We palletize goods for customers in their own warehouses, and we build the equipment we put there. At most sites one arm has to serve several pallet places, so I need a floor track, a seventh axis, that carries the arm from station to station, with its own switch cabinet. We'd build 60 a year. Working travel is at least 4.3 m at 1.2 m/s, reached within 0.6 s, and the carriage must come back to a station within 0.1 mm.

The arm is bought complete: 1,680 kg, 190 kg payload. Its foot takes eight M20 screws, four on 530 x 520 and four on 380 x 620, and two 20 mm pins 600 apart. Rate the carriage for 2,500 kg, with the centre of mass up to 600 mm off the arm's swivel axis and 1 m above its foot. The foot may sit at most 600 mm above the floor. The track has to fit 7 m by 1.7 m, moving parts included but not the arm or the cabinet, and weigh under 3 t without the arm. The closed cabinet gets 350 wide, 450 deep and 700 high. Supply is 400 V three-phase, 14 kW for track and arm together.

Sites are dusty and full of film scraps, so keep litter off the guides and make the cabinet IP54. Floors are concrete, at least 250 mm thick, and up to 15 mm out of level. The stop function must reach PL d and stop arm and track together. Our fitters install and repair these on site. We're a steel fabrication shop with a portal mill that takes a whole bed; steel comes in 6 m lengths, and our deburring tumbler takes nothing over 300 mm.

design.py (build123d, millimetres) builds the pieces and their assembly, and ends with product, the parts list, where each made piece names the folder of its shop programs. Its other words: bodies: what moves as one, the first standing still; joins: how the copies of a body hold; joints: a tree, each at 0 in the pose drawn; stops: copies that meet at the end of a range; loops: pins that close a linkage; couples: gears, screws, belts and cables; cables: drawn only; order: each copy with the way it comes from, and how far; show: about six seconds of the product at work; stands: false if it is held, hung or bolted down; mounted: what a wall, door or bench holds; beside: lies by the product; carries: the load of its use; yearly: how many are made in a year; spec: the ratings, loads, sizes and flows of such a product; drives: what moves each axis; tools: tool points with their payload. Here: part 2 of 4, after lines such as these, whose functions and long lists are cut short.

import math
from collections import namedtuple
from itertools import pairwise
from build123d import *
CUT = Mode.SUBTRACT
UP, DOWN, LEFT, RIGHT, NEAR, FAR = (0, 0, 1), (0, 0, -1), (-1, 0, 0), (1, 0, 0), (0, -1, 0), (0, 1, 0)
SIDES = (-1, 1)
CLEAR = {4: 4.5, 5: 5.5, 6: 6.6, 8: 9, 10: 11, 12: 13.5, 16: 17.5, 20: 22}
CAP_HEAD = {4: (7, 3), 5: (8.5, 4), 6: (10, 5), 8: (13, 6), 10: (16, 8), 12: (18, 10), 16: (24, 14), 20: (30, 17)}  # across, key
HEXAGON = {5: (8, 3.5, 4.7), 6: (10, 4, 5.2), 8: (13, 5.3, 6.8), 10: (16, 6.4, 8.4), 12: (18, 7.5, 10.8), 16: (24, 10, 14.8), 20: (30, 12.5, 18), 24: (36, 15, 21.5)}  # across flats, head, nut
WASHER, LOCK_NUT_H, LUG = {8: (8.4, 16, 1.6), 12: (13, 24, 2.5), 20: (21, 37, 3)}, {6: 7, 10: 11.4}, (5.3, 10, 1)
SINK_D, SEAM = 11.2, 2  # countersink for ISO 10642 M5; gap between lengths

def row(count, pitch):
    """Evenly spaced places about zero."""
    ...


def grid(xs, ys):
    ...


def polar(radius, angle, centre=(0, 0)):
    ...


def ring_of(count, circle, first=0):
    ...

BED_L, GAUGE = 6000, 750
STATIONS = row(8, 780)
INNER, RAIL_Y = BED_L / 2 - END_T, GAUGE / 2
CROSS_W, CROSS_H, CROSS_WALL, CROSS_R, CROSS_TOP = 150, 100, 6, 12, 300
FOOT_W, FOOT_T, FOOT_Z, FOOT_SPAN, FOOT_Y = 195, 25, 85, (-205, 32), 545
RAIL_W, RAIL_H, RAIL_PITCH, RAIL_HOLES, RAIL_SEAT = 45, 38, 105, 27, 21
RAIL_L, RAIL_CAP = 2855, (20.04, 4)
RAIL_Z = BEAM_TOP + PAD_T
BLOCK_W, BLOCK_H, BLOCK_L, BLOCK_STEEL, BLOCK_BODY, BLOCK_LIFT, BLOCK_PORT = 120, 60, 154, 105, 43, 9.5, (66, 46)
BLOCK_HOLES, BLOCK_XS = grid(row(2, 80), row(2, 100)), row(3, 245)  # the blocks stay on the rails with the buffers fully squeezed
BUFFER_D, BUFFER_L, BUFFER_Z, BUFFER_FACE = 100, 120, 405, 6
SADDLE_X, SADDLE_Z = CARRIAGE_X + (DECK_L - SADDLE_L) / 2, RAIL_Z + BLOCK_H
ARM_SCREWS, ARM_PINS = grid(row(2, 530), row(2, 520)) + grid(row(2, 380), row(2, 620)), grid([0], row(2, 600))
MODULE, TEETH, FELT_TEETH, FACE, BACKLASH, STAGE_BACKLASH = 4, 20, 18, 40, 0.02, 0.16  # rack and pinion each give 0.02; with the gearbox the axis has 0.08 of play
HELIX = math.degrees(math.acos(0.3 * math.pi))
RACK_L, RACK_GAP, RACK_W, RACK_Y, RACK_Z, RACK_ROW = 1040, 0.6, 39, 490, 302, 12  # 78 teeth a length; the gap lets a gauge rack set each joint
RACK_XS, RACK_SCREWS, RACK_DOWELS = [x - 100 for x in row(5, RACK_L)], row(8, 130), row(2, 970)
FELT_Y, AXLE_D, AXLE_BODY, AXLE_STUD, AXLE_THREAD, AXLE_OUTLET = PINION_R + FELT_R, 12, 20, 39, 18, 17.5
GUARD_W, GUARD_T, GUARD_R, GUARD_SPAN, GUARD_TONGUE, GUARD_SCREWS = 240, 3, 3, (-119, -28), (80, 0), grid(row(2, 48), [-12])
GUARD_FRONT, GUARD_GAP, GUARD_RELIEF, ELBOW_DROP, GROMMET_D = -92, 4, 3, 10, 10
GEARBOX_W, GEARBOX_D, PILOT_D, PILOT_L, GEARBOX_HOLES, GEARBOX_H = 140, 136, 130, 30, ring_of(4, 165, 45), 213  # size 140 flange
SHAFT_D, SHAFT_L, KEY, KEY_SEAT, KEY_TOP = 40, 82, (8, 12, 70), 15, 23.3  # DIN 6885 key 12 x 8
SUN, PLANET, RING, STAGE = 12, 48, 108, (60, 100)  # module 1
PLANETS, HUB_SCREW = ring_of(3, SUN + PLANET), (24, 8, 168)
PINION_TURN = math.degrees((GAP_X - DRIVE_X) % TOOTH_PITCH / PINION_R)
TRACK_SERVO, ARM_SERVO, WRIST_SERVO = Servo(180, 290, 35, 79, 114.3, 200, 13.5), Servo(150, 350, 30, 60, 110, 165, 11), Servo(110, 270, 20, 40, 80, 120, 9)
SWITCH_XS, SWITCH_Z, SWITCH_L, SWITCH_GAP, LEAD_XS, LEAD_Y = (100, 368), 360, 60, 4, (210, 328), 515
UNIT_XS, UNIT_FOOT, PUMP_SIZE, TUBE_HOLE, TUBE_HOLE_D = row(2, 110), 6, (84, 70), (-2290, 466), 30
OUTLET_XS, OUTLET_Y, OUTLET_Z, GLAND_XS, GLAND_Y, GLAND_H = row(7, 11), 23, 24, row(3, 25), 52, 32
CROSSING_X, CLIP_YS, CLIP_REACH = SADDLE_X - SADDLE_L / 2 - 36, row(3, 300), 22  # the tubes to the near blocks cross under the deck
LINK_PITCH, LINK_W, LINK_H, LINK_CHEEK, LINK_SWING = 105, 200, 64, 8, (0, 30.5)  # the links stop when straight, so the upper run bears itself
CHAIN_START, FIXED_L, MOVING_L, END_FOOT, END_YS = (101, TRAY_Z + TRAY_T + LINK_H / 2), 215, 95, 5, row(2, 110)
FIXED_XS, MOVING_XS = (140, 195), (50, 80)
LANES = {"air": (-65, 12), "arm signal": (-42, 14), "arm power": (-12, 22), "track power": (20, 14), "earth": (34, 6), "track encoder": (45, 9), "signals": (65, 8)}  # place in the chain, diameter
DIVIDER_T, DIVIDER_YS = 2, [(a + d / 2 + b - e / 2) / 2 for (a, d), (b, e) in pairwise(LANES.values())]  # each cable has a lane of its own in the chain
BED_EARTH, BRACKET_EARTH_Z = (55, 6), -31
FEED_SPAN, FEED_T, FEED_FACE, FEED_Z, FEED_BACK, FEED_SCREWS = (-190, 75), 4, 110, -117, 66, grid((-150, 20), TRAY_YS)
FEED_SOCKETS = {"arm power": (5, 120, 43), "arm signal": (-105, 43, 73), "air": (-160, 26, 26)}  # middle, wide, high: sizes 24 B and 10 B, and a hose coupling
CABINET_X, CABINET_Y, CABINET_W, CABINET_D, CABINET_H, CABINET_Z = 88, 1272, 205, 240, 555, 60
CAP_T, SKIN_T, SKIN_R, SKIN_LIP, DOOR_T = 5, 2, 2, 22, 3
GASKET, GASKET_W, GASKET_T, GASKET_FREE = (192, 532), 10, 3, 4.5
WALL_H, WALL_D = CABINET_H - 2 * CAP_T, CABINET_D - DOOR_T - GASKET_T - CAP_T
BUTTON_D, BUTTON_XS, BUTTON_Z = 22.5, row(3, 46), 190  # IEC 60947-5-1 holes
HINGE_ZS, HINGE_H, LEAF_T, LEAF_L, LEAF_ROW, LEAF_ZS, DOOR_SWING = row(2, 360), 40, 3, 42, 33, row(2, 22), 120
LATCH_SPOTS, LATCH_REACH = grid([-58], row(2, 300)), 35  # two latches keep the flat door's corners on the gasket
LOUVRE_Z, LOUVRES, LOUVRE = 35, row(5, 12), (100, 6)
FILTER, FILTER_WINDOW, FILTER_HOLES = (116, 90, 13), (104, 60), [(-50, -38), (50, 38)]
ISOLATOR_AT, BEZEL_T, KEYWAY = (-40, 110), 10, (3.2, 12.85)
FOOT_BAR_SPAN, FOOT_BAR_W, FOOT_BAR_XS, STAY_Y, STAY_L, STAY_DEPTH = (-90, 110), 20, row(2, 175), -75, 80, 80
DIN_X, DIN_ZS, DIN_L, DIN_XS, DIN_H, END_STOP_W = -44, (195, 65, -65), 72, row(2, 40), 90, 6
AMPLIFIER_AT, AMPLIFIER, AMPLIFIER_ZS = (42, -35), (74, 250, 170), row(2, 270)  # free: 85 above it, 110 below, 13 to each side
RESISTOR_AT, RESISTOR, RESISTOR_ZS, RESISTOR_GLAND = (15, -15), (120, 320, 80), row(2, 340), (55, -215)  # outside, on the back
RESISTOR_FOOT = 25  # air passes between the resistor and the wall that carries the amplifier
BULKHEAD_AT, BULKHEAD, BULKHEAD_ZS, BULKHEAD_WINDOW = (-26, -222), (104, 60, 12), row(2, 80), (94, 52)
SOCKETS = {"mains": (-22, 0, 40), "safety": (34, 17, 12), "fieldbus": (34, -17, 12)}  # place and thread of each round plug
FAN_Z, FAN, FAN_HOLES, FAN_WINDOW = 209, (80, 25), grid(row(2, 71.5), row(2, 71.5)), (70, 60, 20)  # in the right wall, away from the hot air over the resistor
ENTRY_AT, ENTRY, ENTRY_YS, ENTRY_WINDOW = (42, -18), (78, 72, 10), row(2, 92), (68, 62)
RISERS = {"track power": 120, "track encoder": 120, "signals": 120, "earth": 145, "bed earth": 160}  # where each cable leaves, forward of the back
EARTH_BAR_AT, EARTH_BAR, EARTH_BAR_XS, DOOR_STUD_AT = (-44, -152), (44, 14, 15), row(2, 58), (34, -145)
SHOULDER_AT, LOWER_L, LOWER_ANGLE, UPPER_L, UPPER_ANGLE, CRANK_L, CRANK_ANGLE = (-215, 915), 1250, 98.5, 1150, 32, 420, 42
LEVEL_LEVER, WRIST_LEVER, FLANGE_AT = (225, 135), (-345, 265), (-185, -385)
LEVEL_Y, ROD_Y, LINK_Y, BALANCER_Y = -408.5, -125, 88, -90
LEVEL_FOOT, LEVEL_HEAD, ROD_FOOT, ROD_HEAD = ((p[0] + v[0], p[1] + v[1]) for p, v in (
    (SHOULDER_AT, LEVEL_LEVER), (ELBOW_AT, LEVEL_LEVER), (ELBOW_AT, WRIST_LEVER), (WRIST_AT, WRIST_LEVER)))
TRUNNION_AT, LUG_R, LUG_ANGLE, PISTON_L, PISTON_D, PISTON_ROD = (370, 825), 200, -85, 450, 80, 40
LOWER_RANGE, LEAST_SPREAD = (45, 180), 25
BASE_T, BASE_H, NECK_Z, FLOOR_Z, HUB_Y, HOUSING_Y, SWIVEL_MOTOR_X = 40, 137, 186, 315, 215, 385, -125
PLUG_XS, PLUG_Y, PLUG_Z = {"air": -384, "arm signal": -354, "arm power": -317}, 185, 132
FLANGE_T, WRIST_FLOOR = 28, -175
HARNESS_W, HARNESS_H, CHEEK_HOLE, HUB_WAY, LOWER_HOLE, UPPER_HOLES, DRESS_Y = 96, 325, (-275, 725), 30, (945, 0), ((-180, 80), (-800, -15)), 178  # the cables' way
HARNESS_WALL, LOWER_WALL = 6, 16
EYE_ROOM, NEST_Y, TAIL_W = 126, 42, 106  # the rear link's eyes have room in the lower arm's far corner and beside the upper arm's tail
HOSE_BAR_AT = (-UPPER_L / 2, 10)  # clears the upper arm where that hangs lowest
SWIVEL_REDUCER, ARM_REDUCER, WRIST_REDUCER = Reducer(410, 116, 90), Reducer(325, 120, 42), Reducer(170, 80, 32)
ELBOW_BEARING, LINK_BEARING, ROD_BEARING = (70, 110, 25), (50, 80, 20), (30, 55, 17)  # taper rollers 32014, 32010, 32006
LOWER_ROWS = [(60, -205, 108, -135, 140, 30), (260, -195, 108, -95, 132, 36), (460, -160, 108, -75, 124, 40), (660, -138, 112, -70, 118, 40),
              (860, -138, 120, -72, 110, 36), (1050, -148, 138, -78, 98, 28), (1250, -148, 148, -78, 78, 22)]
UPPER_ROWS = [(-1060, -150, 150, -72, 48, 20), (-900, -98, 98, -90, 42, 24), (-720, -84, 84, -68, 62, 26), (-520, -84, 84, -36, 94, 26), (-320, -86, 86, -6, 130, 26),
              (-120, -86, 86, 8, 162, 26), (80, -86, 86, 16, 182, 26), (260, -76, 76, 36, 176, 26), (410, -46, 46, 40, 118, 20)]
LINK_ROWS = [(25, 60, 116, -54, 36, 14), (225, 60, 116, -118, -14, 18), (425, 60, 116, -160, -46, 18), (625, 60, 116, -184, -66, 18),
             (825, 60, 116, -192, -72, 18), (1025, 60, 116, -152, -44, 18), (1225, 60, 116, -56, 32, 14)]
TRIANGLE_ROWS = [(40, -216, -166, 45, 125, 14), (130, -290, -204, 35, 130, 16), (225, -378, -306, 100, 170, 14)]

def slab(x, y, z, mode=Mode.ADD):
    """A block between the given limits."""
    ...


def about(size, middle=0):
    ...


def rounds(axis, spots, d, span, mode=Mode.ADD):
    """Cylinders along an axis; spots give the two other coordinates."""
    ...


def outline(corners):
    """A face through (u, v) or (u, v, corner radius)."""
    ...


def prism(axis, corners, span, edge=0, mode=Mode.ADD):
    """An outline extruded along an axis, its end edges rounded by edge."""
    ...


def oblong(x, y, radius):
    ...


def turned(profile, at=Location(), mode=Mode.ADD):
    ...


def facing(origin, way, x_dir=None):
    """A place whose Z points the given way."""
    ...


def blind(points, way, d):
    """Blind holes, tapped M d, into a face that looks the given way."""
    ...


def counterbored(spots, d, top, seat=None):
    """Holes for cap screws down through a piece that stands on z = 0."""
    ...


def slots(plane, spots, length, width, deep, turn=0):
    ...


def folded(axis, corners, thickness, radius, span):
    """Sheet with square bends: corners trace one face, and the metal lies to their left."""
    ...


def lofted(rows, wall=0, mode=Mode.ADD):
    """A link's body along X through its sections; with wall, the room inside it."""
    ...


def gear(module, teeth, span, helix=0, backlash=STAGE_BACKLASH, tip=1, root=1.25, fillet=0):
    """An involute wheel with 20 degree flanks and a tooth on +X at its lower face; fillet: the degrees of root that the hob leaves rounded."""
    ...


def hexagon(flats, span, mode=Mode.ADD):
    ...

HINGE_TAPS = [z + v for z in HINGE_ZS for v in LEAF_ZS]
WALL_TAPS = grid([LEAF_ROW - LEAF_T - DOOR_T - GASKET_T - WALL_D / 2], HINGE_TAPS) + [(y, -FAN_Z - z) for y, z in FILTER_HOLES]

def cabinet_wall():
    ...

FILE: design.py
def make_left_wall():
    with BuildPart() as wall:
        add(cabinet_wall())
        rounds("X", [ISOLATOR_AT], BUTTON_D, (0, SKIN_T), CUT)
        slab((0, SKIN_T), about(KEYWAY[0], ISOLATOR_AT[0]), (ISOLATOR_AT[1], ISOLATOR_AT[1] + KEYWAY[1]), CUT)  # IEC 60947-5-1 keyway
    return wall.part


def make_right_wall():
    """Drawn upside down, as it is the left wall's section turned over."""
    wide, high, corner = FAN_WINDOW
    with BuildPart() as wall:
        add(cabinet_wall())
        prism("X", oblong(about(wide), about(high, -FAN_Z), corner), (0, SKIN_T), mode=CUT)
        rounds("X", around((0, -FAN_Z), FAN_HOLES), CLEAR[4], (0, SKIN_T), CUT)
        rounds("X", WALL_TAPS, 4, (0, SKIN_T), CUT)
    return wall.part


def make_cabinet_sill():
    """Joins the walls' front lips, so that the gasket bears all round."""
    with BuildPart() as sill:
        slab(about(CABINET_W - 2 * SKIN_LIP), about(SKIN_LIP), (0, SKIN_T))
    return sill.part


def around(centre, spots):
    return [(centre[0] + u, centre[1] + v) for u, v in spots]


def window(centre, size):
    prism("Z", oblong(about(size[0], centre[0]), about(size[1], centre[1]), 3), (0, CAP_T), mode=CUT)


DIN_TAPS = around((DIN_X, 0), grid(DIN_XS, DIN_ZS))
PANEL_TAPS = around(AMPLIFIER_AT, grid([0], AMPLIFIER_ZS)) + around(BULKHEAD_AT, grid([0], BULKHEAD_ZS)) + around(EARTH_BAR_AT, grid(EARTH_BAR_XS, [0]))
RESISTOR_TAPS, ENTRY_TAPS, STAYS = around(RESISTOR_AT, grid([0], RESISTOR_ZS)), around(ENTRY_AT, grid([0], ENTRY_YS)), grid(FOOT_BAR_XS, [STAY_Y])
DOOR_TAPS, INLET_TAPS = grid([CABINET_W / 2 + LEAF_T - LEAF_ROW], HINGE_TAPS), [(x, LOUVRE_Z - z) for x, z in FILTER_HOLES]


def make_cabinet_back():
    with BuildPart() as back:
        slab(about(CABINET_W), about(WALL_H), (0, CAP_T))
        rounds("Z", DIN_TAPS + PANEL_TAPS + RESISTOR_TAPS, 5, (0, CAP_T), CUT)
        rounds("Z", [RESISTOR_GLAND], 16, (0, CAP_T), CUT)  # M16 x 1.5
        window(BULKHEAD_AT, BULKHEAD_WINDOW)
    return back.part


def make_cabinet_roof():
    with BuildPart() as roof:
        prism("Z", oblong(about(CABINET_W), about(CABINET_D), 2), (0, CAP_T))
    return roof.part


def make_cabinet_floor():
    with BuildPart() as floor:
        add(make_cabinet_roof())
        window(ENTRY_AT, ENTRY_WINDOW)
        rounds("Z", ENTRY_TAPS, 5, (0, CAP_T), CUT)
        rounds("Z", STAYS, CLEAR[8], (0, CAP_T), CUT)
    return floor.part


def make_cabinet_foot():
    with BuildPart() as foot:
        slab(about(FOOT_BAR_W), FOOT_BAR_SPAN, about(CABINET_Z))
        rounds("Z", [(0, STAY_Y)], CLEAR[8], about(CABINET_Z), CUT)  # for a floor anchor
    return foot.part


def make_cabinet_door():
    with BuildPart() as door:
        prism("Z", oblong(about(CABINET_W - 1), about(WALL_H - SEAM), 2), (0, DOOR_T))
        rounds("Z", DOOR_TAPS + INLET_TAPS, 4, (0, DOOR_T), CUT)
        rounds("Z", grid(BUTTON_XS, [BUTTON_Z]) + LATCH_SPOTS, BUTTON_D, (0, DOOR_T), CUT)
        rounds("Z", [DOOR_STUD_AT], 5, (0, DOOR_T), CUT)  # earth stud, flush outside
        slots(Plane.XY, around((0, LOUVRE_Z), grid([0], LOUVRES)), *LOUVRE, DOOR_T)
    return door.part


# Standard parts

def shank(d, length):
    return [(0, -length), (d / 2 - 0.5, -length), (d / 2, 0.5 - length), (d / 2, 0)]


def make_cap_screw(d, length):
    head, key = CAP_HEAD[d]
    with BuildPart() as screw:
        turned([*shank(d, length), (head / 2, 0), (head / 2, 0.9 * d), (head / 2 - 0.1 * d, d), (0, d)])
        hexagon(key, (0.45 * d, d), CUT)
    return screw.part


def make_button_screw(d, length):
    with BuildPart() as screw:
        turned([*shank(d, length), (0.875 * d, 0), (0.875 * d, 0.1 * d), (0.7 * d, 0.33 * d), (0.42 * d, 0.55 * d), (0, 0.55 * d)])
        hexagon(CAP_HEAD[d][1] - 1, (0.2 * d, d), CUT)
    return screw.part


def make_sunk_screw(length):
    cone = (SINK_D - 5) / 2
    with BuildPart() as screw:
        turned([*shank(5, length)[:-1], (2.5, -cone), (SINK_D / 2, 0), (0, 0)])
        hexagon(3, (-2.2, 0), CUT)
    return screw.part


def make_bolt(d, length):
    with BuildPart() as bolt:
        turned([*shank(d, length), (0, 0)])
        hexagon(HEXAGON[d][0], (0, HEXAGON[d][1]))
    return bolt.part


def make_nut(d, flats=None, high=None):
    with BuildPart() as nut:
        hexagon(flats or HEXAGON[d][0], (0, high or HEXAGON[d][2]))
        Hole(d / 2)
    return nut.part


def make_lock_nut(d):
    flats, _, high = HEXAGON[d]
    with BuildPart() as nut:
        hexagon(flats, (0, high))
        turned([(0, high), (0.47 * flats, high), (0.4 * flats, LOCK_NUT_H[d]), (0, LOCK_NUT_H[d])])  # nylon insert
        rounds("Z", [(0, 0)], d, (0, LOCK_NUT_H[d]), CUT)
    return nut.part


def make_ring(bore, outside, high):
    """A washer, a ring terminal or a sealed bearing."""
    with BuildPart() as ring:
        turned([(bore / 2, 0), (outside / 2, 0), (outside / 2, high), (bore / 2, high)])
    return ring.part


def make_dowel(d, length):
    with BuildPart() as dowel:
        turned([(0, 0), (0.4 * d, 0), (d / 2, 0.1 * d), (d / 2, length - 0.1 * d), (0.4 * d, length), (0, length)])
    return dowel.part


def make_diamond_pin(d, high, land, foot):
    """Its head is relieved toward the round dowel, and so takes up the error of their distance."""
    r = d / 2
    with BuildPart() as pin:
        turned([*shank(*foot), (r, 0), (r, high - 5), (r - 1.3, high), (0, high)])
        for s in SIDES:
            prism("Z", [(s * land / 2, r), (s * 0.85 * r, 0), (s * land / 2, -r), (s * d, -r), (s * d, r)], (0, high), mode=CUT)
    return pin.part


def make_anchor(d, length):
    with BuildPart() as anchor:
        turned([*shank(d, length), (0, 0)])  # the length that is bonded in the floor isn't drawn
    return anchor.part


def make_peg(d, length):
    """A clinch stud or a hole cap."""
    with BuildPart() as peg:
        turned([(0, 0), (d / 2, 0), (d / 2, length - 0.6), (d / 2 - 0.6, length), (0, length)])
    return peg.part


def make_lifting_eye():
    with BuildPart() as eye:
        turned([*shank(20, 30), (20, 0), (20, 8), (14, 13), (0, 13)])
        with Locations((0, 0, 36)):
            Torus(27, 8, rotation=(90, 0, 0))  # the ring swivels into the pull, and is drawn as one with its screw
    return eye.part


def make_key():
    with BuildPart() as key:
        with BuildSketch(Plane.YZ.offset(KEY_SEAT)):
            SlotOverall(KEY[2], KEY[1], rotation=90)
        extrude(amount=KEY[0])
    return key.part


# Bought units of the track

def rail_section(play=0):
    half = [(RAIL_W / 2 - 1, -play), (RAIL_W / 2, 1), (RAIL_W / 2, 10), (16, 16), (16, 22), (RAIL_W / 2, 28), (RAIL_W / 2, 33), (18, RAIL_H + play)]
    return [(y + play, z) for y, z in half] + [(-y - play, z) for y, z in half[::-1]]


RAIL_SPOTS = [((k + 0.5) * RAIL_PITCH, 0) for k in range(RAIL_HOLES)]


def make_rail():
    """Its origin lies at the joint in the middle of the bed."""
    with BuildPart() as rail:
        prism("X", rail_section(), (0, RAIL_L))
        counterbored(RAIL_SPOTS, 12, RAIL_H, RAIL_SEAT)
    return rail.part


def make_guide_block():
    w, body = BLOCK_W / 2, BLOCK_BODY
    with BuildPart() as block:
        prism("X", [(-body, BLOCK_LIFT), (body, BLOCK_LIFT), (body, 34), (w, 38), (w, BLOCK_H), (-w, BLOCK_H), (-w, 38), (-body, 34)], about(BLOCK_STEEL))
        prism("X", oblong(about(2 * body - 2), (BLOCK_LIFT + 0.5, BLOCK_H - 1), 4), about(BLOCK_L))  # end caps with wipers
        prism("X", rail_section(0.05), about(BLOCK_L), mode=CUT)
        rounds("Z", BLOCK_HOLES, 12, (30, BLOCK_H), CUT)
        rounds("Y", [BLOCK_PORT], 9, (body - 1, body + 9))  # grease port
    return block.part


def make_buffer():
    with BuildPart() as buffer:
        rounds("Z", [(0, 0)], BUFFER_D, (0, BUFFER_L - BUFFER_FACE))
        blind([(0, 0, 0)], DOWN, 12)
    return buffer.part


def make_buffer_face():
    r = BUFFER_D / 2
    with BuildPart() as face:
        turned([(0, BUFFER_L - BUFFER_FACE), (r, BUFFER_L - BUFFER_FACE), (r, BUFFER_L, 2), (0, BUFFER_L)])
    return face.part


def make_gearbox_front():
    with BuildPart() as front:
        turned([(0, -PILOT_L), (PILOT_D / 2 - 1, -PILOT_L), (PILOT_D / 2, 1 - PILOT_L), (PILOT_D / 2, 0), (GEARBOX_D / 2, 0), (GEARBOX_D / 2, STAGE[0]), (0, STAGE[0])])
        prism("Z", oblong(about(GEARBOX_W + 0.4), about(GEARBOX_W + 0.4), 10), (0, 18))
        turned([(0, -PILOT_L), (35, -PILOT_L), (35, -20), (45, -20), (45, 3), (40, 3), (40, 22), (45, 22), (45, 45), (52, 45), (52, STAGE[0]), (0, STAGE[0])], mode=CUT)
        rounds("Z", GEARBOX_HOLES, 10, (0, 18), CUT)
    return front.part


def make_gearbox_ring():
    with BuildPart() as ring:
        rounds("Z", [(0, 0)], GEARBOX_D, STAGE)
        add(Rot(0, 0, 180 / RING) * gear(1, RING, STAGE, backlash=-STAGE_BACKLASH, tip=1.1, root=0.7), mode=CUT)
    return ring.part


MOTOR_HOLES = ring_of(4, TRACK_SERVO.circle, 45)


def make_gearbox_adapter():
    w = about(TRACK_SERVO.frame)
    with BuildPart() as adapter:
        turned([(0, STAGE[1]), (GEARBOX_D / 2, STAGE[1]), (GEARBOX_D / 2, 130), (55, 140), (55, 165), (80, 183), (0, 183)])
        prism("Z", oblong(w, w, 10), (183, GEARBOX_H))
        seat = TRACK_SERVO.pilot / 2
        turned([(0, STAGE[1]), (26, STAGE[1]), (26, 104), (31, 104), (31, 124), (40, 124), (40, GEARBOX_H - 5), (seat, GEARBOX_H - 5), (seat, GEARBOX_H), (0, GEARBOX_H)], mode=CUT)
        rounds("Z", MOTOR_HOLES, 12, (183, GEARBOX_H), CUT)
        rounds("Y", [HUB_SCREW[::2]], 14, (0, 70), CUT)  # way to the clamp hub's screw
    return adapter.part


KEY_Z = KEY[2] / 2 + 3 - PILOT_L - SHAFT_L


def make_gearbox_carrier():
    end, r = -PILOT_L - SHAFT_L, SHAFT_D / 2
    with BuildPart() as carrier:
        turned([(0, end), (r - 0.5, end), (r, end + 0.5), (r, -PILOT_L), (27.45, -PILOT_L), (27.45, 46), (50, 46), (50, STAGE[0] + 2), (0, STAGE[0] + 2)])
        rounds("Z", PLANETS, 16, (STAGE[0], STAGE[1] - 4))
        turned([(14, STAGE[1] - 5.8), (44, STAGE[1] - 5.8), (44, STAGE[1] - 1), (14, STAGE[1] - 1)])
        blind([(0, 0, end)], DOWN, 16)
        add(Pos(0, 0, KEY_Z) * make_key(), mode=CUT)
    return carrier.part


def make_output_seal():
    """A lip seal 55 x 70 x 7, drawn free: its rim and its lip are squeezed."""
    with BuildPart() as seal:
        turned([(29, 0), (35.15, 0), (35.15, 7), (33, 7), (33, 2), (30.5, 2), (30, 6.5), (28, 6.5), (26.5, 5), (28, 2.5)])
    return seal.part


def make_gearbox_planet():
    with BuildPart() as planet:
        add(Rot(0, 0, 180 / PLANET) * gear(1, PLANET, (STAGE[0] + 2.2, STAGE[1] - 6), tip=0.7))
        rounds("Z", [(0, 0)], 16.1, STAGE, CUT)
    return planet.part


def make_gearbox_sun():
    with BuildPart() as sun:
        add(Rot(0, 0, PINION_TURN) * gear(1, SUN, (STAGE[0] + 3, STAGE[1] - 3), tip=0.9))
        turned([(0, STAGE[1] - 3), (12.45, STAGE[1] - 3), (12.45, 126), (30, 126), (30, 190), (TRACK_SERVO.shaft / 2, 190), (TRACK_SERVO.shaft / 2, 132), (0, 132)])
        slab((0, 30), about(2), (145, 190), CUT)  # slit of the clamp hub
        for d, span in ((6, (-30, 0)), (CLEAR[6], (0, 30)), (11, (HUB_SCREW[1], 30))):
            rounds("Y", [HUB_SCREW[::2]], d, span, CUT)
    return sun.part


def levels(servo):
    """Heights in a servo motor: flange, stator from and to, bearing wall from and to, rear wall from and to."""
    return [round(servo.length * f) for f in (0.065, 0.14, 0.52, 0.57, 0.64, 0.78, 0.81)]


def plugs(servo):
    """Where the power plug and the encoder plug end, on a motor's +Y side."""
    return [(0, servo.frame / 2 + 25, round(servo.length * f)) for f in (0.68, 0.9)]


def servo_bearing(servo):
    return servo.shaft + 0.1, 2 * servo.shaft, servo.shaft // 2


def make_motor_case(servo):
    flange, _, _, wall, wall_top, rear, rear_top = levels(servo)
    h, corner, room, seat, top = servo.frame / 2, round(servo.frame * 0.3), round(servo.frame * 0.41), servo.shaft, servo.length
    with BuildPart() as case:
        prism("Z", oblong((-h, h), (-h, h), 10), (0, flange))
        eight = [(h, corner - h), (h, h - corner), (h - corner, h), (corner - h, h)]
        prism("Z", [(s * x, s * y, 8) for s in (1, -1) for x, y in eight], (flange, rear_top))
        turned([(0, -3), (servo.pilot / 2, -3), (servo.pilot / 2, 1), (room + 3, 1), (room + 3, top - 4, 8), (room / 3, top - 4), (room / 3 - 2, top), (0, top)])
        for (_, y, z), d in zip(plugs(servo), (32, 22)):
            rounds("Y", [(0, z)], d, (room, y))
        turned([(0, -3), (seat / 2 + 1, -3), (seat / 2 + 1, 0), (seat, 0), (seat, flange + 2), (room, flange + 2), (room, wall), (seat, wall), (seat, wall_top), (room, wall_top), (room, rear),
                (seat / 2 + 2, rear), (seat / 2 + 2, rear_top), (room - 2, rear_top), (room - 2, top - 12), (0, top - 12)], mode=CUT)
        rounds("Z", ring_of(4, servo.circle, 45), servo.hole, (0, flange), CUT)
    return case.part


def make_motor_stator(servo):
    _, low, high, *_ = levels(servo)
    room, bore = round(servo.frame * 0.41), round(servo.frame * 0.25)
    with BuildPart() as stator:
        turned([(bore, low), (bore + 4, low), (bore + 4, low - 12, 4), (room - 5, low - 12, 4), (room - 5, low), (room, low),
                (room, high), (room - 5, high), (room - 5, high + 12, 4), (bore + 4, high + 12, 4), (bore + 4, high), (bore, high)])
    return stator.part


def make_motor_rotor(servo):
    _, low, high, *_, rear_top = levels(servo)
    r, magnets = servo.shaft / 2, round(servo.frame * 0.25) - 0.8
    with BuildPart() as rotor:
        turned([*shank(servo.shaft, servo.stub)[:-1], (r, low), (magnets, low), (magnets, high), (r, high), (r, rear_top - 2), (5, rear_top - 2), (5, rear_top + 18), (0, rear_top + 18)])
    return rotor.part


def make_motor_brake(servo):
    *_, wall_top, rear, _ = levels(servo)
    with BuildPart() as brake:
        turned([(servo.shaft / 2 + 0.3, rear - 16), (servo.shaft / 2 + 0.3, rear - 6), (servo.frame // 3, rear - 6), (servo.frame // 3, wall_top), (servo.shaft / 2 + 6, wall_top), (servo.shaft / 2 + 6, rear - 16)])
    return brake.part


def make_motor_encoder(servo):
    foot = levels(servo)[-1]
    with BuildPart() as encoder:
        turned([(5.1, foot), (29, foot), (29, foot + 28, 3), (0, foot + 28), (0, foot + 20), (5.1, foot + 20)])
    return encoder.part


def make_felt_pinion():
    with BuildPart() as felt:
        add(gear(MODULE, FELT_TEETH, (0, FACE), -HELIX, backlash=0.3, tip=0.9))
        rounds("Z", [(0, 0)], AXLE_D + 0.2, (0, FACE), CUT)
    return felt.part


def make_grease_elbow():
    with BuildPart() as elbow:
        turned([*shank(6, 8), (11, 0), (11, 2), (6, 2), (6, 16), (0, 16)])
        rounds("X", [(0, ELBOW_DROP)], 9, (0, 16))
        rounds("Z", [(0, 0)], 2.5, (-8, 10), CUT)
    return elbow.part


def make_limit_switch():
    with BuildPart() as switch:
        turned([(0, 0), (8, 0), (9, 1), (9, SWITCH_L - 8), (5, SWITCH_L - 6), (5, SWITCH_L), (0, SWITCH_L)])
    return switch.part


def make_tube_clip():
    near, far = about(20, CLIP_REACH)
    with BuildPart() as clip:
        prism("Y", [(-7, 0), (near, 0), (near, 4), (far, 4), (far, 0), (far + 1, 0), (far + 1, 5), (near - 1, 5), (near - 1, 1), (-7, 1)], about(12))
        rounds("Z", [(0, 0)], CLEAR[5], (0, 1), CUT)
    return clip.part


def make_edge_strip(size, thick):
    """Lines a window in sheet of this thickness."""
    ring = lambda out: oblong(about(size[0] + 2 * out), about(size[1] + 2 * out), 10 + out)
    with BuildPart() as strip:
        prism("Z", ring(0), (0, thick))
        for span in ((-1.5, 0), (thick, thick + 1.5)):
            prism("Z", ring(4), span)
        prism("Z", ring(-1.5), (-1.5, thick + 1.5), mode=CUT)
    return strip.part


def make_grommet():
    with BuildPart() as grommet:
        rounds("Z", [(0, 0)], GROMMET_D, (0, GUARD_T))
        for span in ((-2, 0), (GUARD_T, GUARD_T + 2)):
            rounds("Z", [(0, 0)], GROMMET_D + 2, span)
        Hole(2)
    return grommet.part


def unit_foot(width):
    prism("Z", oblong(about(UNIT_XS[1] * 2 + 20), about(width), 6), (0, UNIT_FOOT))
    rounds("Z", grid(UNIT_XS, [0]), CLEAR[6], (0, UNIT_FOOT), CUT)


def make_grease_pump():
    with BuildPart() as pump:
        unit_foot(PUMP_SIZE[1])
        prism("Z", oblong(*map(about, PUMP_SIZE), 8), (UNIT_FOOT, 60))
        turned([(0, 60), (30, 60), (30, 150, 14), (0, 150)])  # cartridge
    return pump.part


def make_distributor():
    with BuildPart() as distributor:
        unit_foot(30)
        slab(about(86), about(30), (UNIT_FOOT, 36))
        rounds("Y", grid(OUTLET_XS, [OUTLET_Z]), 8, (-OUTLET_Y, -15))
    return distributor.part


def make_junction_box():
    with BuildPart() as box:
        unit_foot(80)
        prism("Z", oblong(about(90), about(80), 8), (UNIT_FOOT, 60), 3)
        rounds("Y", grid(GLAND_XS, [GLAND_H]), 14, (-GLAND_Y, -40))
        rounds("Y", [(0, GLAND_H)], 18, (40, GLAND_Y))
    return box.part


PEG_R, CHEEK_Y = 21, LINK_W / 2 - LINK_CHEEK


def link_cheeks(x, span, outer):
    """A chain link's pair of cheeks about the pin at x: the outer ones have the bores and the slots of the stop, the inner ones pins and pegs."""
    for s in SIDES:
        ys = (s * (CHEEK_Y + 0.4), s * LINK_W / 2) if outer else (s * (CHEEK_Y - LINK_CHEEK), s * CHEEK_Y)
        slab(span, ys, about(LINK_H))
        rounds("Y", [(x, 0)], LINK_H, ys)
        if outer:
            rounds("Y", [(x, 0)], 20.2, ys, CUT)
            with BuildSketch(Plane.XZ.offset(-ys[0])) as stop:
                SlotArc(Edge.make_circle(PEG_R, start_angle=LINK_SWING[0], end_angle=LINK_SWING[1]), 8.2)
            extrude(stop.sketch, 3.5, dir=(0, s, 0), mode=CUT)
        else:
            rounds("Y", [(x, 0)], 20, (ys[1], s * LINK_W / 2))
            rounds("Y", [(x + PEG_R, 0)], 8, (ys[1], ys[1] + s * 3))


def make_chain_link():
    middle, lid = about(30, LINK_PITCH / 2), LINK_H / 2 - 4
    with BuildPart() as link:
        link_cheeks(0, (0, middle[0]), True)
        link_cheeks(LINK_PITCH, (middle[1], LINK_PITCH), False)
        slab(middle, about(LINK_W), about(LINK_H))
        slab(middle, about(2 * (CHEEK_Y - LINK_CHEEK)), about(LINK_H), CUT)
        slab(about(LINK_PITCH - 5, LINK_PITCH / 2), about(2 * (CHEEK_Y - LINK_CHEEK) - 1), (lid - 5, lid))
        slab(middle, about(LINK_W), (lid - 5, lid))
        slab(middle, about(LINK_W), (-lid, 5 - lid))
        for y in DIVIDER_YS:
            slab(middle, about(DIVIDER_T, y), (-lid, lid))
    return link.part


def strain_relief(x, span):
    """A clamp across an end bracket that grips each cable."""
    slab(about(14, x), about(160), span)
    for lane, d in LANES.values():
        rounds("X", [(lane, 0)], d, about(14, x), CUT)


def make_chain_fixed_end():
    with BuildPart() as end:
        link_cheeks(0, (-FIXED_L, 0), False)
        slab((-FIXED_L, -40), about(2 * CHEEK_Y), (LINK_H / 2 - END_FOOT, LINK_H / 2))
        strain_relief(-sum(FIXED_XS) / 2, (-16, LINK_H / 2))
        rounds("Z", grid([-x for x in FIXED_XS], END_YS), CLEAR[6], about(LINK_H), CUT)
    return end.part


def make_chain_moving_end():
    with BuildPart() as end:
        link_cheeks(0, (0, MOVING_L - 25), True)
        slab((38, MOVING_L), about(LINK_W), (-LINK_H / 2 - END_FOOT, -LINK_H / 2))
        strain_relief(sum(MOVING_XS) / 2, (-LINK_H / 2, 16))
        rounds("Z", grid(MOVING_XS, END_YS), CLEAR[6], (-LINK_H, 0), CUT)
    return end.part


def make_din_rail():
    with BuildPart() as rail:  # EN 60715, 35 x 7.5
        half = [(12.5, 1), (12.5, 7.5), (17.5, 7.5), (17.5, 6.5), (13.5, 6.5), (13.5, 0)]
        prism("X", half + [(-y, z) for y, z in half[::-1]], about(DIN_L))
        rounds("Z", grid(DIN_XS, [0]), CLEAR[5], (0, 1), CUT)
    return rail.part


def make_din_unit(wide, deep, high=DIN_H):
    h, nose = high / 2, min(23, high / 2 - 8)
    with BuildPart() as unit:
        prism("X", [(-h, 3), (h, 3), (h, deep - 20), (nose, deep - 20), (nose, deep), (-nose, deep), (-nose, deep - 20), (-h, deep - 20)], about(wide))
        slab(about(wide), about(35), (3, 7.5), CUT)  # for the top-hat rail; the sprung clip isn't drawn
    return unit.part


def panel_unit(size, zs):
    """A case with a lug at each end."""
    prism("Z", oblong(about(size[0]), about(size[1]), 3), (0, size[2]))
    slab(about(30), (zs[0] - 8, zs[1] + 8), (0, 3))
    rounds("Z", grid([0], zs), CLEAR[5], (0, 3), CUT)


def make_amplifier():
    with BuildPart() as amplifier:
        panel_unit(AMPLIFIER, AMPLIFIER_ZS)
        for x in row(6, 11):
            slab(about(6, x), about(AMPLIFIER[1]), (8, 30), CUT)  # heat sink
    return amplifier.part


def make_resistor():
    """A wound element in a slotted guard, which stands off the wall on two feet."""
    wide, high, deep = RESISTOR
    low, top, end, toe = RESISTOR_FOOT, RESISTOR_FOOT + deep, high / 2, RESISTOR_ZS[1] + 8
    with BuildPart() as resistor:
        prism("Z", oblong(about(wide), about(high), 3), (low, top))
        slab(about(wide - 3), about(high - 6), (low + 1.5, top - 1.5), CUT)
        for s in SIDES:
            prism("X", [(s * y, z) for y, z in ((end - 3, 0), (toe, 0), (toe, 3), (end, 3), (end, low), (end - 3, low))], about(30))
        rounds("Z", grid([0], RESISTOR_ZS), CLEAR[5], (0, 3), CUT)
        for y in row(18, 16):
            slab(about(wide), about(6, y), (low + 20, top - 12), CUT)
            slab(about(wide - 24), about(6, y), (top - 2, top), CUT)
        slab(about(70), about(high - 2), about(36, low + deep / 2 + 6))
    return resistor.part


def make_bulkhead():
    with BuildPart() as bulkhead:
        panel_unit(BULKHEAD, BULKHEAD_ZS)
        prism("Z", oblong(about(BULKHEAD_WINDOW[0] - 2), about(BULKHEAD_WINDOW[1] - 2), 3), (-CAP_T - 1, 0))
        for x, y, d in SOCKETS.values():
            rounds("Z", [(x, y)], d, (-CAP_T - 22, 0))
            rounds("Z", [(x, y)], d - 4, (-CAP_T - 22, -CAP_T - 10), CUT)
    return bulkhead.part


CABINET_LANES = {name: (LANES | {"bed earth": BED_EARTH})[name] for name in RISERS}


def make_entry_plate():
    """Seals the floor's window and grips each cable."""
    with BuildPart() as plate:
        panel_unit(ENTRY, ENTRY_YS)
        for name, (lane, d) in CABINET_LANES.items():
            rounds("Z", [(lane - ENTRY_AT[0], CABINET_D / 2 - RISERS[name] - ENTRY_AT[1])], d, (0, ENTRY[2]), CUT)
    return plate.part


def make_gland():
    with BuildPart() as gland:
        turned([*shank(16, 8), (7.6, 0), (7.6, 5.5), (10.6, 5.5), (10.6, 19), (7.6, 25), (0, 25)])
        hexagon(19, (0, 3.5))
        Hole(4)
    return gland.part


def make_filter_frame():
    """Its mat slides out at the side."""
    wide, high, deep = FILTER
    with BuildPart() as frame:
        prism("Z", oblong(about(wide), about(high), 4), (0, deep))
        slab(about(FILTER_WINDOW[0]), about(FILTER_WINDOW[1]), (0, 2), CUT)
        slab((-FILTER_WINDOW[0] / 2 - 3, wide / 2), about(FILTER_WINDOW[1] + 6), (2, deep - 2), CUT)
        slots(Plane.XY, grid([0], LOUVRES), LOUVRE[0], 9, deep)
        rounds("Z", FILTER_HOLES, CLEAR[4], (0, deep), CUT)
        rounds("Z", FAN_HOLES, 8, (0, 2.5), CUT)  # for the heads of a fan's screws
    return frame.part


def make_filter_mat():
    with BuildPart() as mat:
        slab((-FILTER_WINDOW[0] / 2 - 3, FILTER[0] / 2), about(FILTER_WINDOW[1] + 6), (2, FILTER[2] - 2))
    return mat.part


def make_door_gasket():
    """Drawn free: the shut door squeezes it by a third."""
    with BuildPart() as gasket:
        prism("Z", oblong(*map(about, GASKET), 12), (0, GASKET_FREE))
        prism("Z", oblong(*[about(size - 2 * GASKET_W) for size in GASKET], 2), (0, GASKET_FREE), mode=CUT)
    return gasket.part


KNUCKLE_D, KNUCKLE_H, HINGE_PIN = 8, 16, 4


def make_wall_leaf():
    with BuildPart() as leaf:
        slab((-LEAF_T, 0), (0, LEAF_L), about(HINGE_H))
        rounds("Z", [(0, 0)], KNUCKLE_D, about(HINGE_H))
        slab(about(KNUCKLE_D + 1), about(KNUCKLE_D + 1), about(KNUCKLE_H + 0.2), CUT)
        rounds("Z", [(0, 0)], HINGE_PIN, about(HINGE_H))
        rounds("X", grid([LEAF_ROW], LEAF_ZS), CLEAR[4], (-LEAF_T, 0), CUT)
    return leaf.part


def make_door_leaf():
    """The dog on its knuckle meets the other leaf when the door is open."""
    with BuildPart() as leaf:
        slab((-LEAF_L, -KNUCKLE_D), (0, LEAF_T), about(HINGE_H))
        slab((-KNUCKLE_D, 0), (0, LEAF_T), about(KNUCKLE_H))
        rounds("Z", [(0, 0)], KNUCKLE_D, about(KNUCKLE_H))
        prism("Z", [(0, 0), polar(7, 50 - DOOR_SWING), polar(7, 90 - DOOR_SWING)], about(KNUCKLE_H))
        rounds("Z", [(0, 0)], HINGE_PIN + 0.1, about(KNUCKLE_H), CUT)
        rounds("Y", grid([-LEAF_ROW], LEAF_ZS), CLEAR[4], (0, LEAF_T), CUT)
    return leaf.part


LATCH_GRIP = GASKET_T + SKIN_T


def make_latch_body():
    with BuildPart() as body:
        turned([(5.05, 0.1 - LATCH_GRIP), (14, 0.1 - LATCH_GRIP), (14, 0), (11, 0), (11, DOOR_T + 6), (7, DOOR_T + 6), (7, 0), (5.05, 0)])
    return body.part


def make_latch_tongue():
    """With the square spindle for its key; the ramps draw the door onto its gasket."""
    with BuildPart() as tongue:
        prism("Z", oblong((-LATCH_REACH, 10), about(20), 6), (-LATCH_GRIP - 3, -LATCH_GRIP))
        for s in SIDES:
            prism("X", [(s * 3, -LATCH_GRIP), (s * 10, -LATCH_GRIP), (s * 10, -LATCH_GRIP - 2.2)], (-LATCH_REACH, -12), mode=CUT)
        turned([(0, -LATCH_GRIP), (5, -LATCH_GRIP), (5, 0.1), (6.5, 0.1), (6.5, 2), (0, 2)])
        slab(about(7), about(7), (2, DOOR_T + 5))
    return tongue.part


def make_feed_panel():
    """An angle with three separate sockets, which look away from the bed."""
    with BuildPart() as panel:
        folded("X", [(-75, 0), (FEED_FACE, 0), (FEED_FACE, FEED_Z - 43)][::-1], FEED_T, FEED_T, FEED_SPAN)
        rounds("Z", FEED_SCREWS, CLEAR[6], (-FEED_T, 0), CUT)
        for x, wide, high in FEED_SOCKETS.values():
            prism("Y", oblong(about(wide, x), about(high, FEED_Z), 6), (FEED_BACK, FEED_FACE + 25))
            prism("Y", oblong(about(wide - 10, x), about(high - 10, FEED_Z), 3), (FEED_FACE + 10, FEED_FACE + 25), mode=CUT)
    return panel.part


def make_earth_bar():
    with BuildPart() as bar:
        slab(about(EARTH_BAR[0]), about(EARTH_BAR[1]), (0, EARTH_BAR[2]))
        slab(about(2 * EARTH_BAR_XS[1] + 12), about(EARTH_BAR[1]), (0, 3))
        rounds("Z", grid(EARTH_BAR_XS, [0]), CLEAR[5], (0, 3), CUT)
    return bar.part

def make_fan():
    size, deep = FAN
    with BuildPart() as fan:
        prism("Z", oblong(about(size), about(size), 4), (0, deep))
        rounds("Z", [(0, 0)], size - 4, (0, deep), CUT)
        rounds("Z", FAN_HOLES, 4, (0, deep), CUT)
        rounds("Z", [(0, 0)], 32, (5, deep))
        slab(about(size - 2), about(4), (deep - 3, deep))
        with Locations((0, 0, deep / 2)), PolarLocations(25, 7):
            Box(22, 16, 1.2, rotation=(40, 0, 0))  # the impeller is drawn as one with its frame
    return fan.part


def make_button_head(head, high):
    """A 22 mm operator: its head stands on the panel's face, its threaded neck goes through."""
    with BuildPart() as button:
        turned([*shank(22, 14), (14.5, 0), (14.5, 8), (11, 8), (11, high - 10), (head / 2, high - 10), (head / 2, high, 4), (0, high)])
    return button.part


def make_isolator_bezel():
    with BuildPart() as bezel:
        turned([*shank(22, 14), (25, 0), (25, BEZEL_T, 2), (0, BEZEL_T)])
        slab(about(KEYWAY[0] - 0.2), (0, KEYWAY[1] - 0.2), (0.2 - SKIN_T, 0))
        Hole(4.05)
    return bezel.part


def make_isolator_lever():
    """Its spindle reaches through the bezel to the switch."""
    with BuildPart() as lever:
        turned([(0, -16.9), (7, -16.9), (7, -14.1), (4, -14.1), (4, BEZEL_T + 0.1), (16, BEZEL_T + 0.1), (10, 16), (10, 40), (0, 40)])
        prism("X", [(8, 28), (8, 48, 6), (-60, 72, 6), (-66, 60, 4)], about(16))
    return lever.part


def make_contact_block(size):
    """Screws onto an operator's neck, behind the panel."""
    with BuildPart() as block:
        prism("Z", oblong(about(size), about(size + 10), 3), (0, 45))
        rounds("Z", [(0, 0)], 22, (0, 15), CUT)
    return block.part


# The palletizing arm, a bought unit

def make_arm_base():
    half = [(310, -350, 30), (310, -215, 20), (272, -175, 30), (272, -70, 20), (310, -45, 15), (310, 45, 15), (272, 70, 20), (272, 175, 30), (310, 215, 20), (310, 350, 30), (150, 350, 20), (120, 328, 20)]
    box, case = (-432, -214), SWIVEL_REDUCER.outside / 2
    with BuildPart() as base:
        prism("Z", [(s * x, s * y, r) for s in (1, -1) for x, y, r in half + [(-x, y, r) for x, y, r in half[:-3:-1]]], (0, BASE_T))
        turned([(0, BASE_T), (268, BASE_T), (250, 56, 20), (246, 108, 8), (235, 112), (235, BASE_H, 5), (0, BASE_H)])
        prism("Z", oblong(box, about(320), 14), (BASE_T, 255), 8)  # connector box
        for y in row(4, 70):
            slab((box[0] + 16, box[1] - 30), about(22, y), (255, 259))
        prism("X", oblong(about(270), (62, 236), 12), (box[0] - 4, box[0]))
        rounds("X", grid(row(3, 120), (76, 222)), 10, (box[0] - 9, box[0] - 4))  # screw heads of its lid
        for name, x in PLUG_XS.items():
            rounds("Y", [(x, PLUG_Z)], LANES[name][1] + 12, (150, PLUG_Y))
        turned([(0, 0), (190, 0), (190, NECK_Z - SWIVEL_REDUCER.length), (case, NECK_Z - SWIVEL_REDUCER.length), (case, BASE_H + 10), (0, BASE_H + 10)], mode=CUT)
        slab((box[0] + 14, -262), about(290), (54, 241), CUT)
        slab((-410, -150), about(110), (0, 64), CUT)  # cable way into the foot
        rounds("Z", ARM_SCREWS, CLEAR[20], (0, BASE_T), CUT)
        rounds("Z", ARM_PINS, 20, (0, BASE_T), CUT)
    return base.part


def reducer_sizes(reducer):
    """Radii of the case's bore and of the core, and the width of a main bearing."""
    return round(reducer.outside * 0.4), round(reducer.outside * 0.32), reducer.length // 6


def reducer_bearings(reducer):
    wide = reducer_sizes(reducer)[2]
    return reducer.length // 4 + 1, reducer.length - wide


def make_reducer_case(reducer):
    bore, core, wide = reducer_sizes(reducer)
    low, high = reducer_bearings(reducer)
    with BuildPart() as case:
        turned([(bore, 7), (reducer.outside / 2, 7), (reducer.outside / 2, reducer.length), (bore, reducer.length), (bore, high), (core + 1, high), (core + 1, low + wide), (bore, low + wide)])
    return case.part


def make_reducer_output(reducer, offset=0):
    bore, core, _ = reducer_sizes(reducer)
    with BuildPart() as output:
        turned([(reducer.bore / 2, 0), (bore - 0.5, 0), (bore - 0.5, reducer.length // 4), (core, reducer.length // 4), (core, reducer.length - 2), (reducer.bore / 2, reducer.length - 2)])
        if offset:
            rounds("Z", [(offset, 0)], ARM_REDUCER.bore, (0, 26), CUT)
    return output.part


def make_reducer_bearing(reducer):
    bore, core, wide = reducer_sizes(reducer)
    return make_ring(2 * core + 0.1, 2 * bore, wide)


def make_input_gear(servo, reducer, reach):
    r = reducer.bore / 2 - 0.5
    with BuildPart() as shaft:
        turned([(0, -reach), (r, -reach), (r, -10), (servo.shaft / 2, -10), (servo.shaft / 2, -servo.stub), (0, -servo.stub)])
    return shaft.part


def make_turret():
    (sx, sz), (tx, tz), (lx, lz) = SHOULDER_AT, TRUNNION_AT, LEVEL_FOOT
    front = [(-200, FLOOR_Z - 20), (-345, 640, 200), (sx - 150, sz, 100), (sx, sz + 150, 100)]
    bracket = [(tx - 110, tz + 30, 60), (tx + 35, tz + 95, 62), (tx + 95, tz - 20, 62), (230, 520, 200), (170, FLOOR_Z - 20)]
    with BuildPart() as turret:
        turned([(0, NECK_Z), (196, NECK_Z), (205, NECK_Z + 10), (205, 268), (255, 285), (0, 285)])
        prism("Z", oblong((-245, 205), about(596), 50), (275, FLOOR_Z), 12)
        prism("Y", [*front, (lx + 20, lz - 120, 80), (130, 735, 70), *bracket], (-295, -235), 12)
        prism("Y", [*front, (sx + 250, sz + 60, 120), (120, 600, 200), (170, FLOOR_Z - 20)], (235, 295), 12)
        prism("Y", [(105, FLOOR_Z - 20), (140, 500, 200), (tx - 90, tz - 30, 50), (tx - 10, tz + 85, 55), (tx + 95, tz, 55), (245, 520, 200), (190, FLOOR_Z - 20)], (52, 112), 10)
        pylon = [(z, oblong(about(w, x), (y, -255), 14)) for z, x, w, y in ((FLOOR_Z, 0, 280, -290), (620, lx, 250, -350), (850, lx, 150, -378), (lz, lx, 60, -380))]
        add(Solid.make_loft([(Pos(0, 0, z) * outline(corners)).outer_wire() for z, corners in pylon]))
        rounds("Y", [LEVEL_FOOT], 84, (-HOUSING_Y, -250))
        rounds("Y", grid([lx + x for x in row(2, 170)], [670]), 24, (-368, -330))  # screw heads on the pylon
        for s in SIDES:
            housing, case = facing((sx, s * HUB_Y, sz), (0, s, 0)), ARM_REDUCER.outside / 2
            deep = HOUSING_Y - HUB_Y
            turned([(0, 7), (174, 7), (174, deep - 22, 14), (118, deep - 14), (112, deep), (0, deep)], housing)
            rounds("Y", [polar(142, a, SHOULDER_AT) for a in range(15, 360, 30)], 17, (s * (HOUSING_Y - 24), s * (HOUSING_Y - 8)))  # heads of the reducer's screws
            turned([(0, 0), (case, 0), (case, ARM_REDUCER.length), (95, ARM_REDUCER.length), (95, deep - 25), (ARM_SERVO.pilot / 2, deep - 25), (ARM_SERVO.pilot / 2, deep), (0, deep)], housing, CUT)
        for span in ((-265, -235), (265, 295)):  # the cheeks are webs inside a rim
            prism("Y", [(-165, 365, 25), (-255, 650, 25), (35, 650, 25), (110, 365, 25)], span, mode=CUT)
        turned([(0, 212), (170, 212, 15), (170, 280, 15), (0, 280)], mode=CUT)
        rounds("Z", [(0, 0)], 80, (NECK_Z, FLOOR_Z), CUT)
        rounds("Z", [(SWIVEL_MOTOR_X, 0)], 50, (NECK_Z, FLOOR_Z), CUT)
        rounds("Z", [(SWIVEL_MOTOR_X, 0)], ARM_SERVO.pilot, (FLOOR_Z - 5, FLOOR_Z), CUT)
        rounds("Y", [CHEEK_HOLE], 30, about(2 * HOUSING_Y), CUT)
        rounds("Y", [TRUNNION_AT], 50.1, (-300, 120), CUT)
        rounds("Y", [LEVEL_FOOT], ROD_BEARING[0], (-HOUSING_Y, -295), CUT)
    return turret.part


def make_harness_box():
    """A tower in which the swivel's cables rise free to their clamp under its top."""
    with BuildPart() as box:
        prism("Z", oblong((-45, 85), about(HARNESS_W), 10), (0, HARNESS_H), 5)
        prism("Z", oblong((HARNESS_WALL - 45, 85 - HARNESS_WALL), about(HARNESS_W - 2 * HARNESS_WALL), 4), (0, HARNESS_H - HARNESS_WALL), mode=CUT)
    return box.part


def eye(spot, y, outside, wide, bore):
    """A link's round end with its bearing seat."""
    r = outside / 2
    turned([(0, -wide / 2), (r, -wide / 2, 5), (r, wide / 2, 5), (0, wide / 2)], facing((spot[0], y, spot[1]), FAR))
    rounds("Y", [spot], bore, about(wide, y), CUT)


def make_lower_arm():
    lug, nest = polar(LUG_R, LUG_ANGLE), polar(CRANK_L, CRANK_ANGLE - UPPER_ANGLE - LEAST_SPREAD)
    with BuildPart() as arm:
        lofted(LOWER_ROWS)
        turned([(0, -HUB_Y), (170, -HUB_Y, 10), (170, 115, 10), (0, 115)], facing((0, 0, 0), FAR))
        rounds("Y", [lug], 96, about(130, BALANCER_Y))
        prism("Y", [polar(145, LUG_ANGLE - 40), polar(47, LUG_ANGLE - 60, lug), polar(47, LUG_ANGLE + 60, lug), polar(145, LUG_ANGLE + 40)], about(130, BALANCER_Y))
        eye((LOWER_L, 0), 0, 176, 304, ELBOW_BEARING[0])
        with BuildPart(mode=CUT):
            lofted([(290, *LOWER_ROWS[1][1:]), *LOWER_ROWS[2:5], (970, -143, 129, -75, 104, 32)], LOWER_WALL)
            rounds("Y", [nest], EYE_ROOM + 2 * LOWER_WALL, (NEST_Y - LOWER_WALL, HUB_Y), CUT)
        rounds("Y", [nest], EYE_ROOM, (NEST_Y, HUB_Y), CUT)
        rounds("Y", [(0, 0)], 270, (-185, 85), CUT)
        slab((-200, 200), about(64, BALANCER_Y), (-260, -100), CUT)  # way of the balancer's rod
        slab((-200, 40), about(40, HUB_WAY), (-200, 200), CUT)  # way of the wrist cable
        rounds("X", [(HUB_WAY, 0)], 40, (0, 320), CUT)
        rounds("Y", [LOWER_HOLE], 40, (60, 160), CUT)
        prism("Z", oblong((LOWER_L - 262, LOWER_L + 150), about(184), 30), (-200, 200), mode=CUT)
        rounds("Y", [lug], ROD_BEARING[0], about(130, BALANCER_Y), CUT)
        rounds("Y", [lug], 52, (-HUB_Y, BALANCER_Y - 65), CUT)  # for the pin's head
    return arm.part


def make_crank():
    pin = polar(CRANK_L, CRANK_ANGLE)
    with BuildPart() as crank:
        prism("Y", [(-60, 95, 60), (215, 235, 80), (325, 455, 60), (222, 665, 40), (250, 810, 30), (428, 830, 100), (620, 535, 600), (728, 195, 600), (738, -85, 80), (60, -115, 60)], (130, 200), 10)
        prism("Y", [(212, 660, 30), (240, 820, 25), (420, 834, 60), (606, 560, 30), (420, 480, 60)], (150, 262), 10)
        prism("Y", [polar(r, a, (0, 0)) + (10,) for r, a in ((480, 35), (790, 35.5), (790, 40), (480, 42))], (124, 140), 2)
        prism("Y", [polar(r, a) for r, a in ((560, 41.5), (850, 40), (850, 44), (560, 47.5))], (120, 148), mode=CUT)  # step above the rib
        prism("Y", [(625, 170), (760, 170), (760, 260), (690, 260)], (120, 165), mode=CUT)  # notch in the rim
        rounds("Y", [(475, 80)], 24, (124, 130))  # screw head
        turned([(0, 125), (150, 125, 8), (150, HUB_Y, 8), (0, HUB_Y)], facing((0, 0, 0), FAR))
        eye(pin, 170, 130, 94, LINK_BEARING[0])
    return crank.part


def make_rear_link():
    with BuildPart() as link:
        lofted(LINK_ROWS)
        for x in (0, LOWER_L):
            eye((x, 0), LINK_Y, 116, 66, LINK_BEARING[1])
    return link.part


def make_upper_arm():
    tail = polar(CRANK_L, CRANK_ANGLE - UPPER_ANGLE)
    with BuildPart() as arm:
        lofted(UPPER_ROWS)
        prism("Y", [(-215, 60), (-70, -45), (70, -45), (170, 70)], about(150))
        prism("Y", [(-UPPER_L, -46), (-1010, -52), (-1010, 40), (-UPPER_L, 46)], about(312), 10)
        eye((-UPPER_L, 0), 0, 124, 330, LINK_BEARING[0])
        eye((0, 0), 0, 156, 180, ELBOW_BEARING[1])
        eye(tail, 0, 112, TAIL_W, LINK_BEARING[0])
        rounds("Y", [tail], EYE_ROOM, (TAIL_W / 2, HUB_Y), CUT)
        lofted([*UPPER_ROWS[1:5], (-130, *UPPER_ROWS[5][1:])], 12, CUT)
        prism("Z", oblong((-UPPER_L - 100, 185 - UPPER_L), about(150), 30), (-120, 120), mode=CUT)
        slab((-UPPER_L - 100, 130 - UPPER_L), about(196), (-120, 120), CUT)
        rounds("Y", UPPER_HOLES, 40, (30, 120), CUT)  # ways of the wrist cable
    return arm.part


def make_triangle():
    (tx, tz), (rx, rz) = WRIST_LEVER, LEVEL_LEVER
    with BuildPart() as triangle:
        prism("Y", [(tx - 55, tz - 5, 25), (-225, 45, 120), (-30, -85, 80), (120, -40, 60), (138, 125, 30), (tx + 10, tz + 55, 25)], (-208, -162), 8)
        lofted(TRIANGLE_ROWS)
        eye((0, 0), -190, 170, 68, ELBOW_BEARING[1])
        eye(WRIST_LEVER, -190, 96, 70, ROD_BEARING[0])
        turned([(0, 298), (42, 298, 8), (42, HOUSING_Y, 4), (0, HOUSING_Y)], facing((rx, 0, rz), NEAR))
        rounds("Y", [LEVEL_LEVER], ROD_BEARING[0], (-HOUSING_Y, -318), CUT)
    return triangle.part


def make_level_rod():
    with BuildPart() as rod:
        rounds("X", [(0, 0)], 36, (20, LOWER_L - 20))
        for x in (0, LOWER_L):
            rounds("X", [(0, 0)], 42, about(60, abs(x - 60)))
            eye((x, 0), 0, 80, 46, ROD_BEARING[1])
    return rod.part


def make_wrist_rod():
    with BuildPart() as rod:
        rounds("X", [(0, 0)], 62, (60 - UPPER_L, -60))
        rounds("X", [(0, 0)], 48, (20 - UPPER_L, -20))
        rounds("X", [(0, 0)], 80, about(36, -UPPER_L / 2))  # clamp for the gripper's hoses
        rounds("Y", [HOSE_BAR_AT], 30, about(190))
        rounds("X", [(0, 0)], 52, (80 - UPPER_L, -80), CUT)
        rounds("Y", [HOSE_BAR_AT], 12, about(190), CUT)
        for x in (0, -UPPER_L):
            eye((x, 0), 0, 86, 56, ROD_BEARING[1])
    return rod.part


def make_wrist():
    (fx, fz), (lx, lz) = FLANGE_AT, WRIST_LEVER
    low, case = fz + FLANGE_T, WRIST_REDUCER.outside / 2
    with BuildPart() as wrist:
        prism("Y", [(45, -25, 20), (-85, -255, 40), (-272, -255, 20), (-278, -105, 100), (-335, 35, 20), (-240, 62, 30), (-100, 38, 60), (15, 42, 20)], about(180), 10)
        prism("Y", [(-290, -60, 10), (-348, 50, 100), (lx - 35, lz, 10), (lx + 38, lz + 8, 10), (-255, 95, 100), (-252, 0, 10)], (-88, -48), 8)
        turned([(0, low + 7), (107, low + 7, 6), (107, WRIST_FLOOR, 10), (0, WRIST_FLOOR)], Pos(fx, 0, 0))
        eye((0, 0), 0, 120, 192, LINK_BEARING[1])
        eye(WRIST_LEVER, -70, 88, 53, ROD_BEARING[0])
        slab(about(124, fx), about(124), (WRIST_FLOOR, 150), CUT)
        slab(about(50, fx), (0, 100), (-20, 150), CUT)
        turned([(0, low), (case, low), (case, low + WRIST_REDUCER.length), (60, low + WRIST_REDUCER.length), (60, WRIST_FLOOR - 20), (WRIST_SERVO.pilot / 2, WRIST_FLOOR - 20), (WRIST_SERVO.pilot / 2, WRIST_FLOOR), (0, WRIST_FLOOR)], Pos(fx, 0, 0), CUT)
    return wrist.part


def make_tool_flange():
    with BuildPart() as flange:  # ISO 9409-1-160-6-M10
        turned([(0, 8), (50, 8), (50, 0), (99, 0), (100, 1), (100, FLANGE_T), (0, FLANGE_T)])
        rounds("Z", ring_of(6, 160, 30) + [(80, 0)], 10, (0, 18), CUT)
    return flange.part


def make_balancer():
    """A gas spring that pulls: the jacket round its bore holds 13 litres at 55 bar, and the rod sweeps 1."""
    along, bore, rod = facing((0, 0, 0), RIGHT), PISTON_D / 2, PISTON_ROD / 2 + 0.05
    with BuildPart() as cylinder:
        turned([(0, -128), (45, -128), (50, -112), (112, -112, 20), (118, -55), (139, -55, 6), (139, 55, 6), (130, 55), (130, 320, 14), (0, 320)], along)
        rounds("Y", [(0, 0)], 50, about(412))
        rounds("X", ring_of(8, 254, 22.5), 13, (-63, -50))  # screw heads of its cap
        turned([(0, -90), (bore, -90), (bore, 280), (bore + 7, 280), (bore + 7, -90), (100, -90), (114, -40), (114, 295), (rod, 295), (rod, 320), (0, 320)], along, CUT)
        rounds("X", [(0, 0)], 6, (-128, -90), CUT)  # vents the room behind the piston
    return cylinder.part


def make_piston():
    r, rod = PISTON_D / 2 - 0.05, PISTON_ROD / 2
    with BuildPart() as piston:
        turned([(0, -PISTON_L), (r, -PISTON_L), (r, 30 - PISTON_L), (rod, 30 - PISTON_L), (rod, -20), (0, -20)], facing((0, 0, 0), RIGHT))
        eye((0, 0), 0, 78, 56, ROD_BEARING[1])
    return piston.part


def make_pivot(d, length):
    with BuildPart() as pin:
        turned([*shank(d, length), (d / 2 + 9, 0), (d / 2 + 9, 5), (d / 2 + 6, 8), (0, 8)])
    return pin.part


def make_pivot_bearing(size):
    return make_ring(size[0] + 0.1, *size[1:])


# Where each copy stands

def side(s):
    """Leaves a piece as it is on the far or right side, and turns it round for the other."""
    return Rot(0, 0, 90 - 90 * s)


def over(frame, spots, z=0, way=UP):
    return [frame * facing((*spot, z), way) for spot in spots]


def on_each(frames, spots, z=0, way=UP):
    return [place for frame in frames for place in over(frame, spots, z, way)]


def lifted(frames, z):
    return [frame * Pos(0, 0, z) for frame in frames]


def arm_link(at, angle=0, y=0):
    return TURRET * Pos(at[0], y, at[1]) * Rot(0, -angle, 0)


def on_pivot(at, ys, way=FAR):
    return [TURRET * facing((at[0], y, at[1]), way) for y in ys]


def bearing_pair(at, middle, wide, size):
    return on_pivot(at, (middle - wide / 2, middle + wide / 2 - size[2]))


def servo_places(name, servo, frames):
    parts = {f"{name} {part}": frames for part in ("case", "stator", "rotor", "brake", "encoder")}
    return parts | {f"{name} bearing": on_each(frames, [(0, 0)]) + lifted(frames, levels(servo)[3])}


def reducer_places(name, reducer, cases, outputs):
    return {f"{name} case": cases, f"{name} output": outputs, f"{name} bearing": [case * Pos(0, 0, z) for case in cases for z in reducer_bearings(reducer)]}


FEET = [Pos(x, s * FOOT_Y, 0) * side(s) for s in SIDES for x in STATIONS]
SADDLES = [Pos(SADDLE_X, s * RAIL_Y, SADDLE_Z) * side(s) for s in SIDES]
BLOCKS = [Pos(SADDLE_X + x, s * RAIL_Y, RAIL_Z) * side(s) for s in SIDES for x in BLOCK_XS]
BUFFERS = [facing((s * INNER, y, BUFFER_Z), (-s, 0, 0)) for s in SIDES for y in row(2, GAUGE)]
RACKS, SUPPORTS = [Pos(x, RACK_Y, RACK_Z) for x in RACK_XS], [Pos(x, 0, CROSS_TOP) for x in STATIONS]
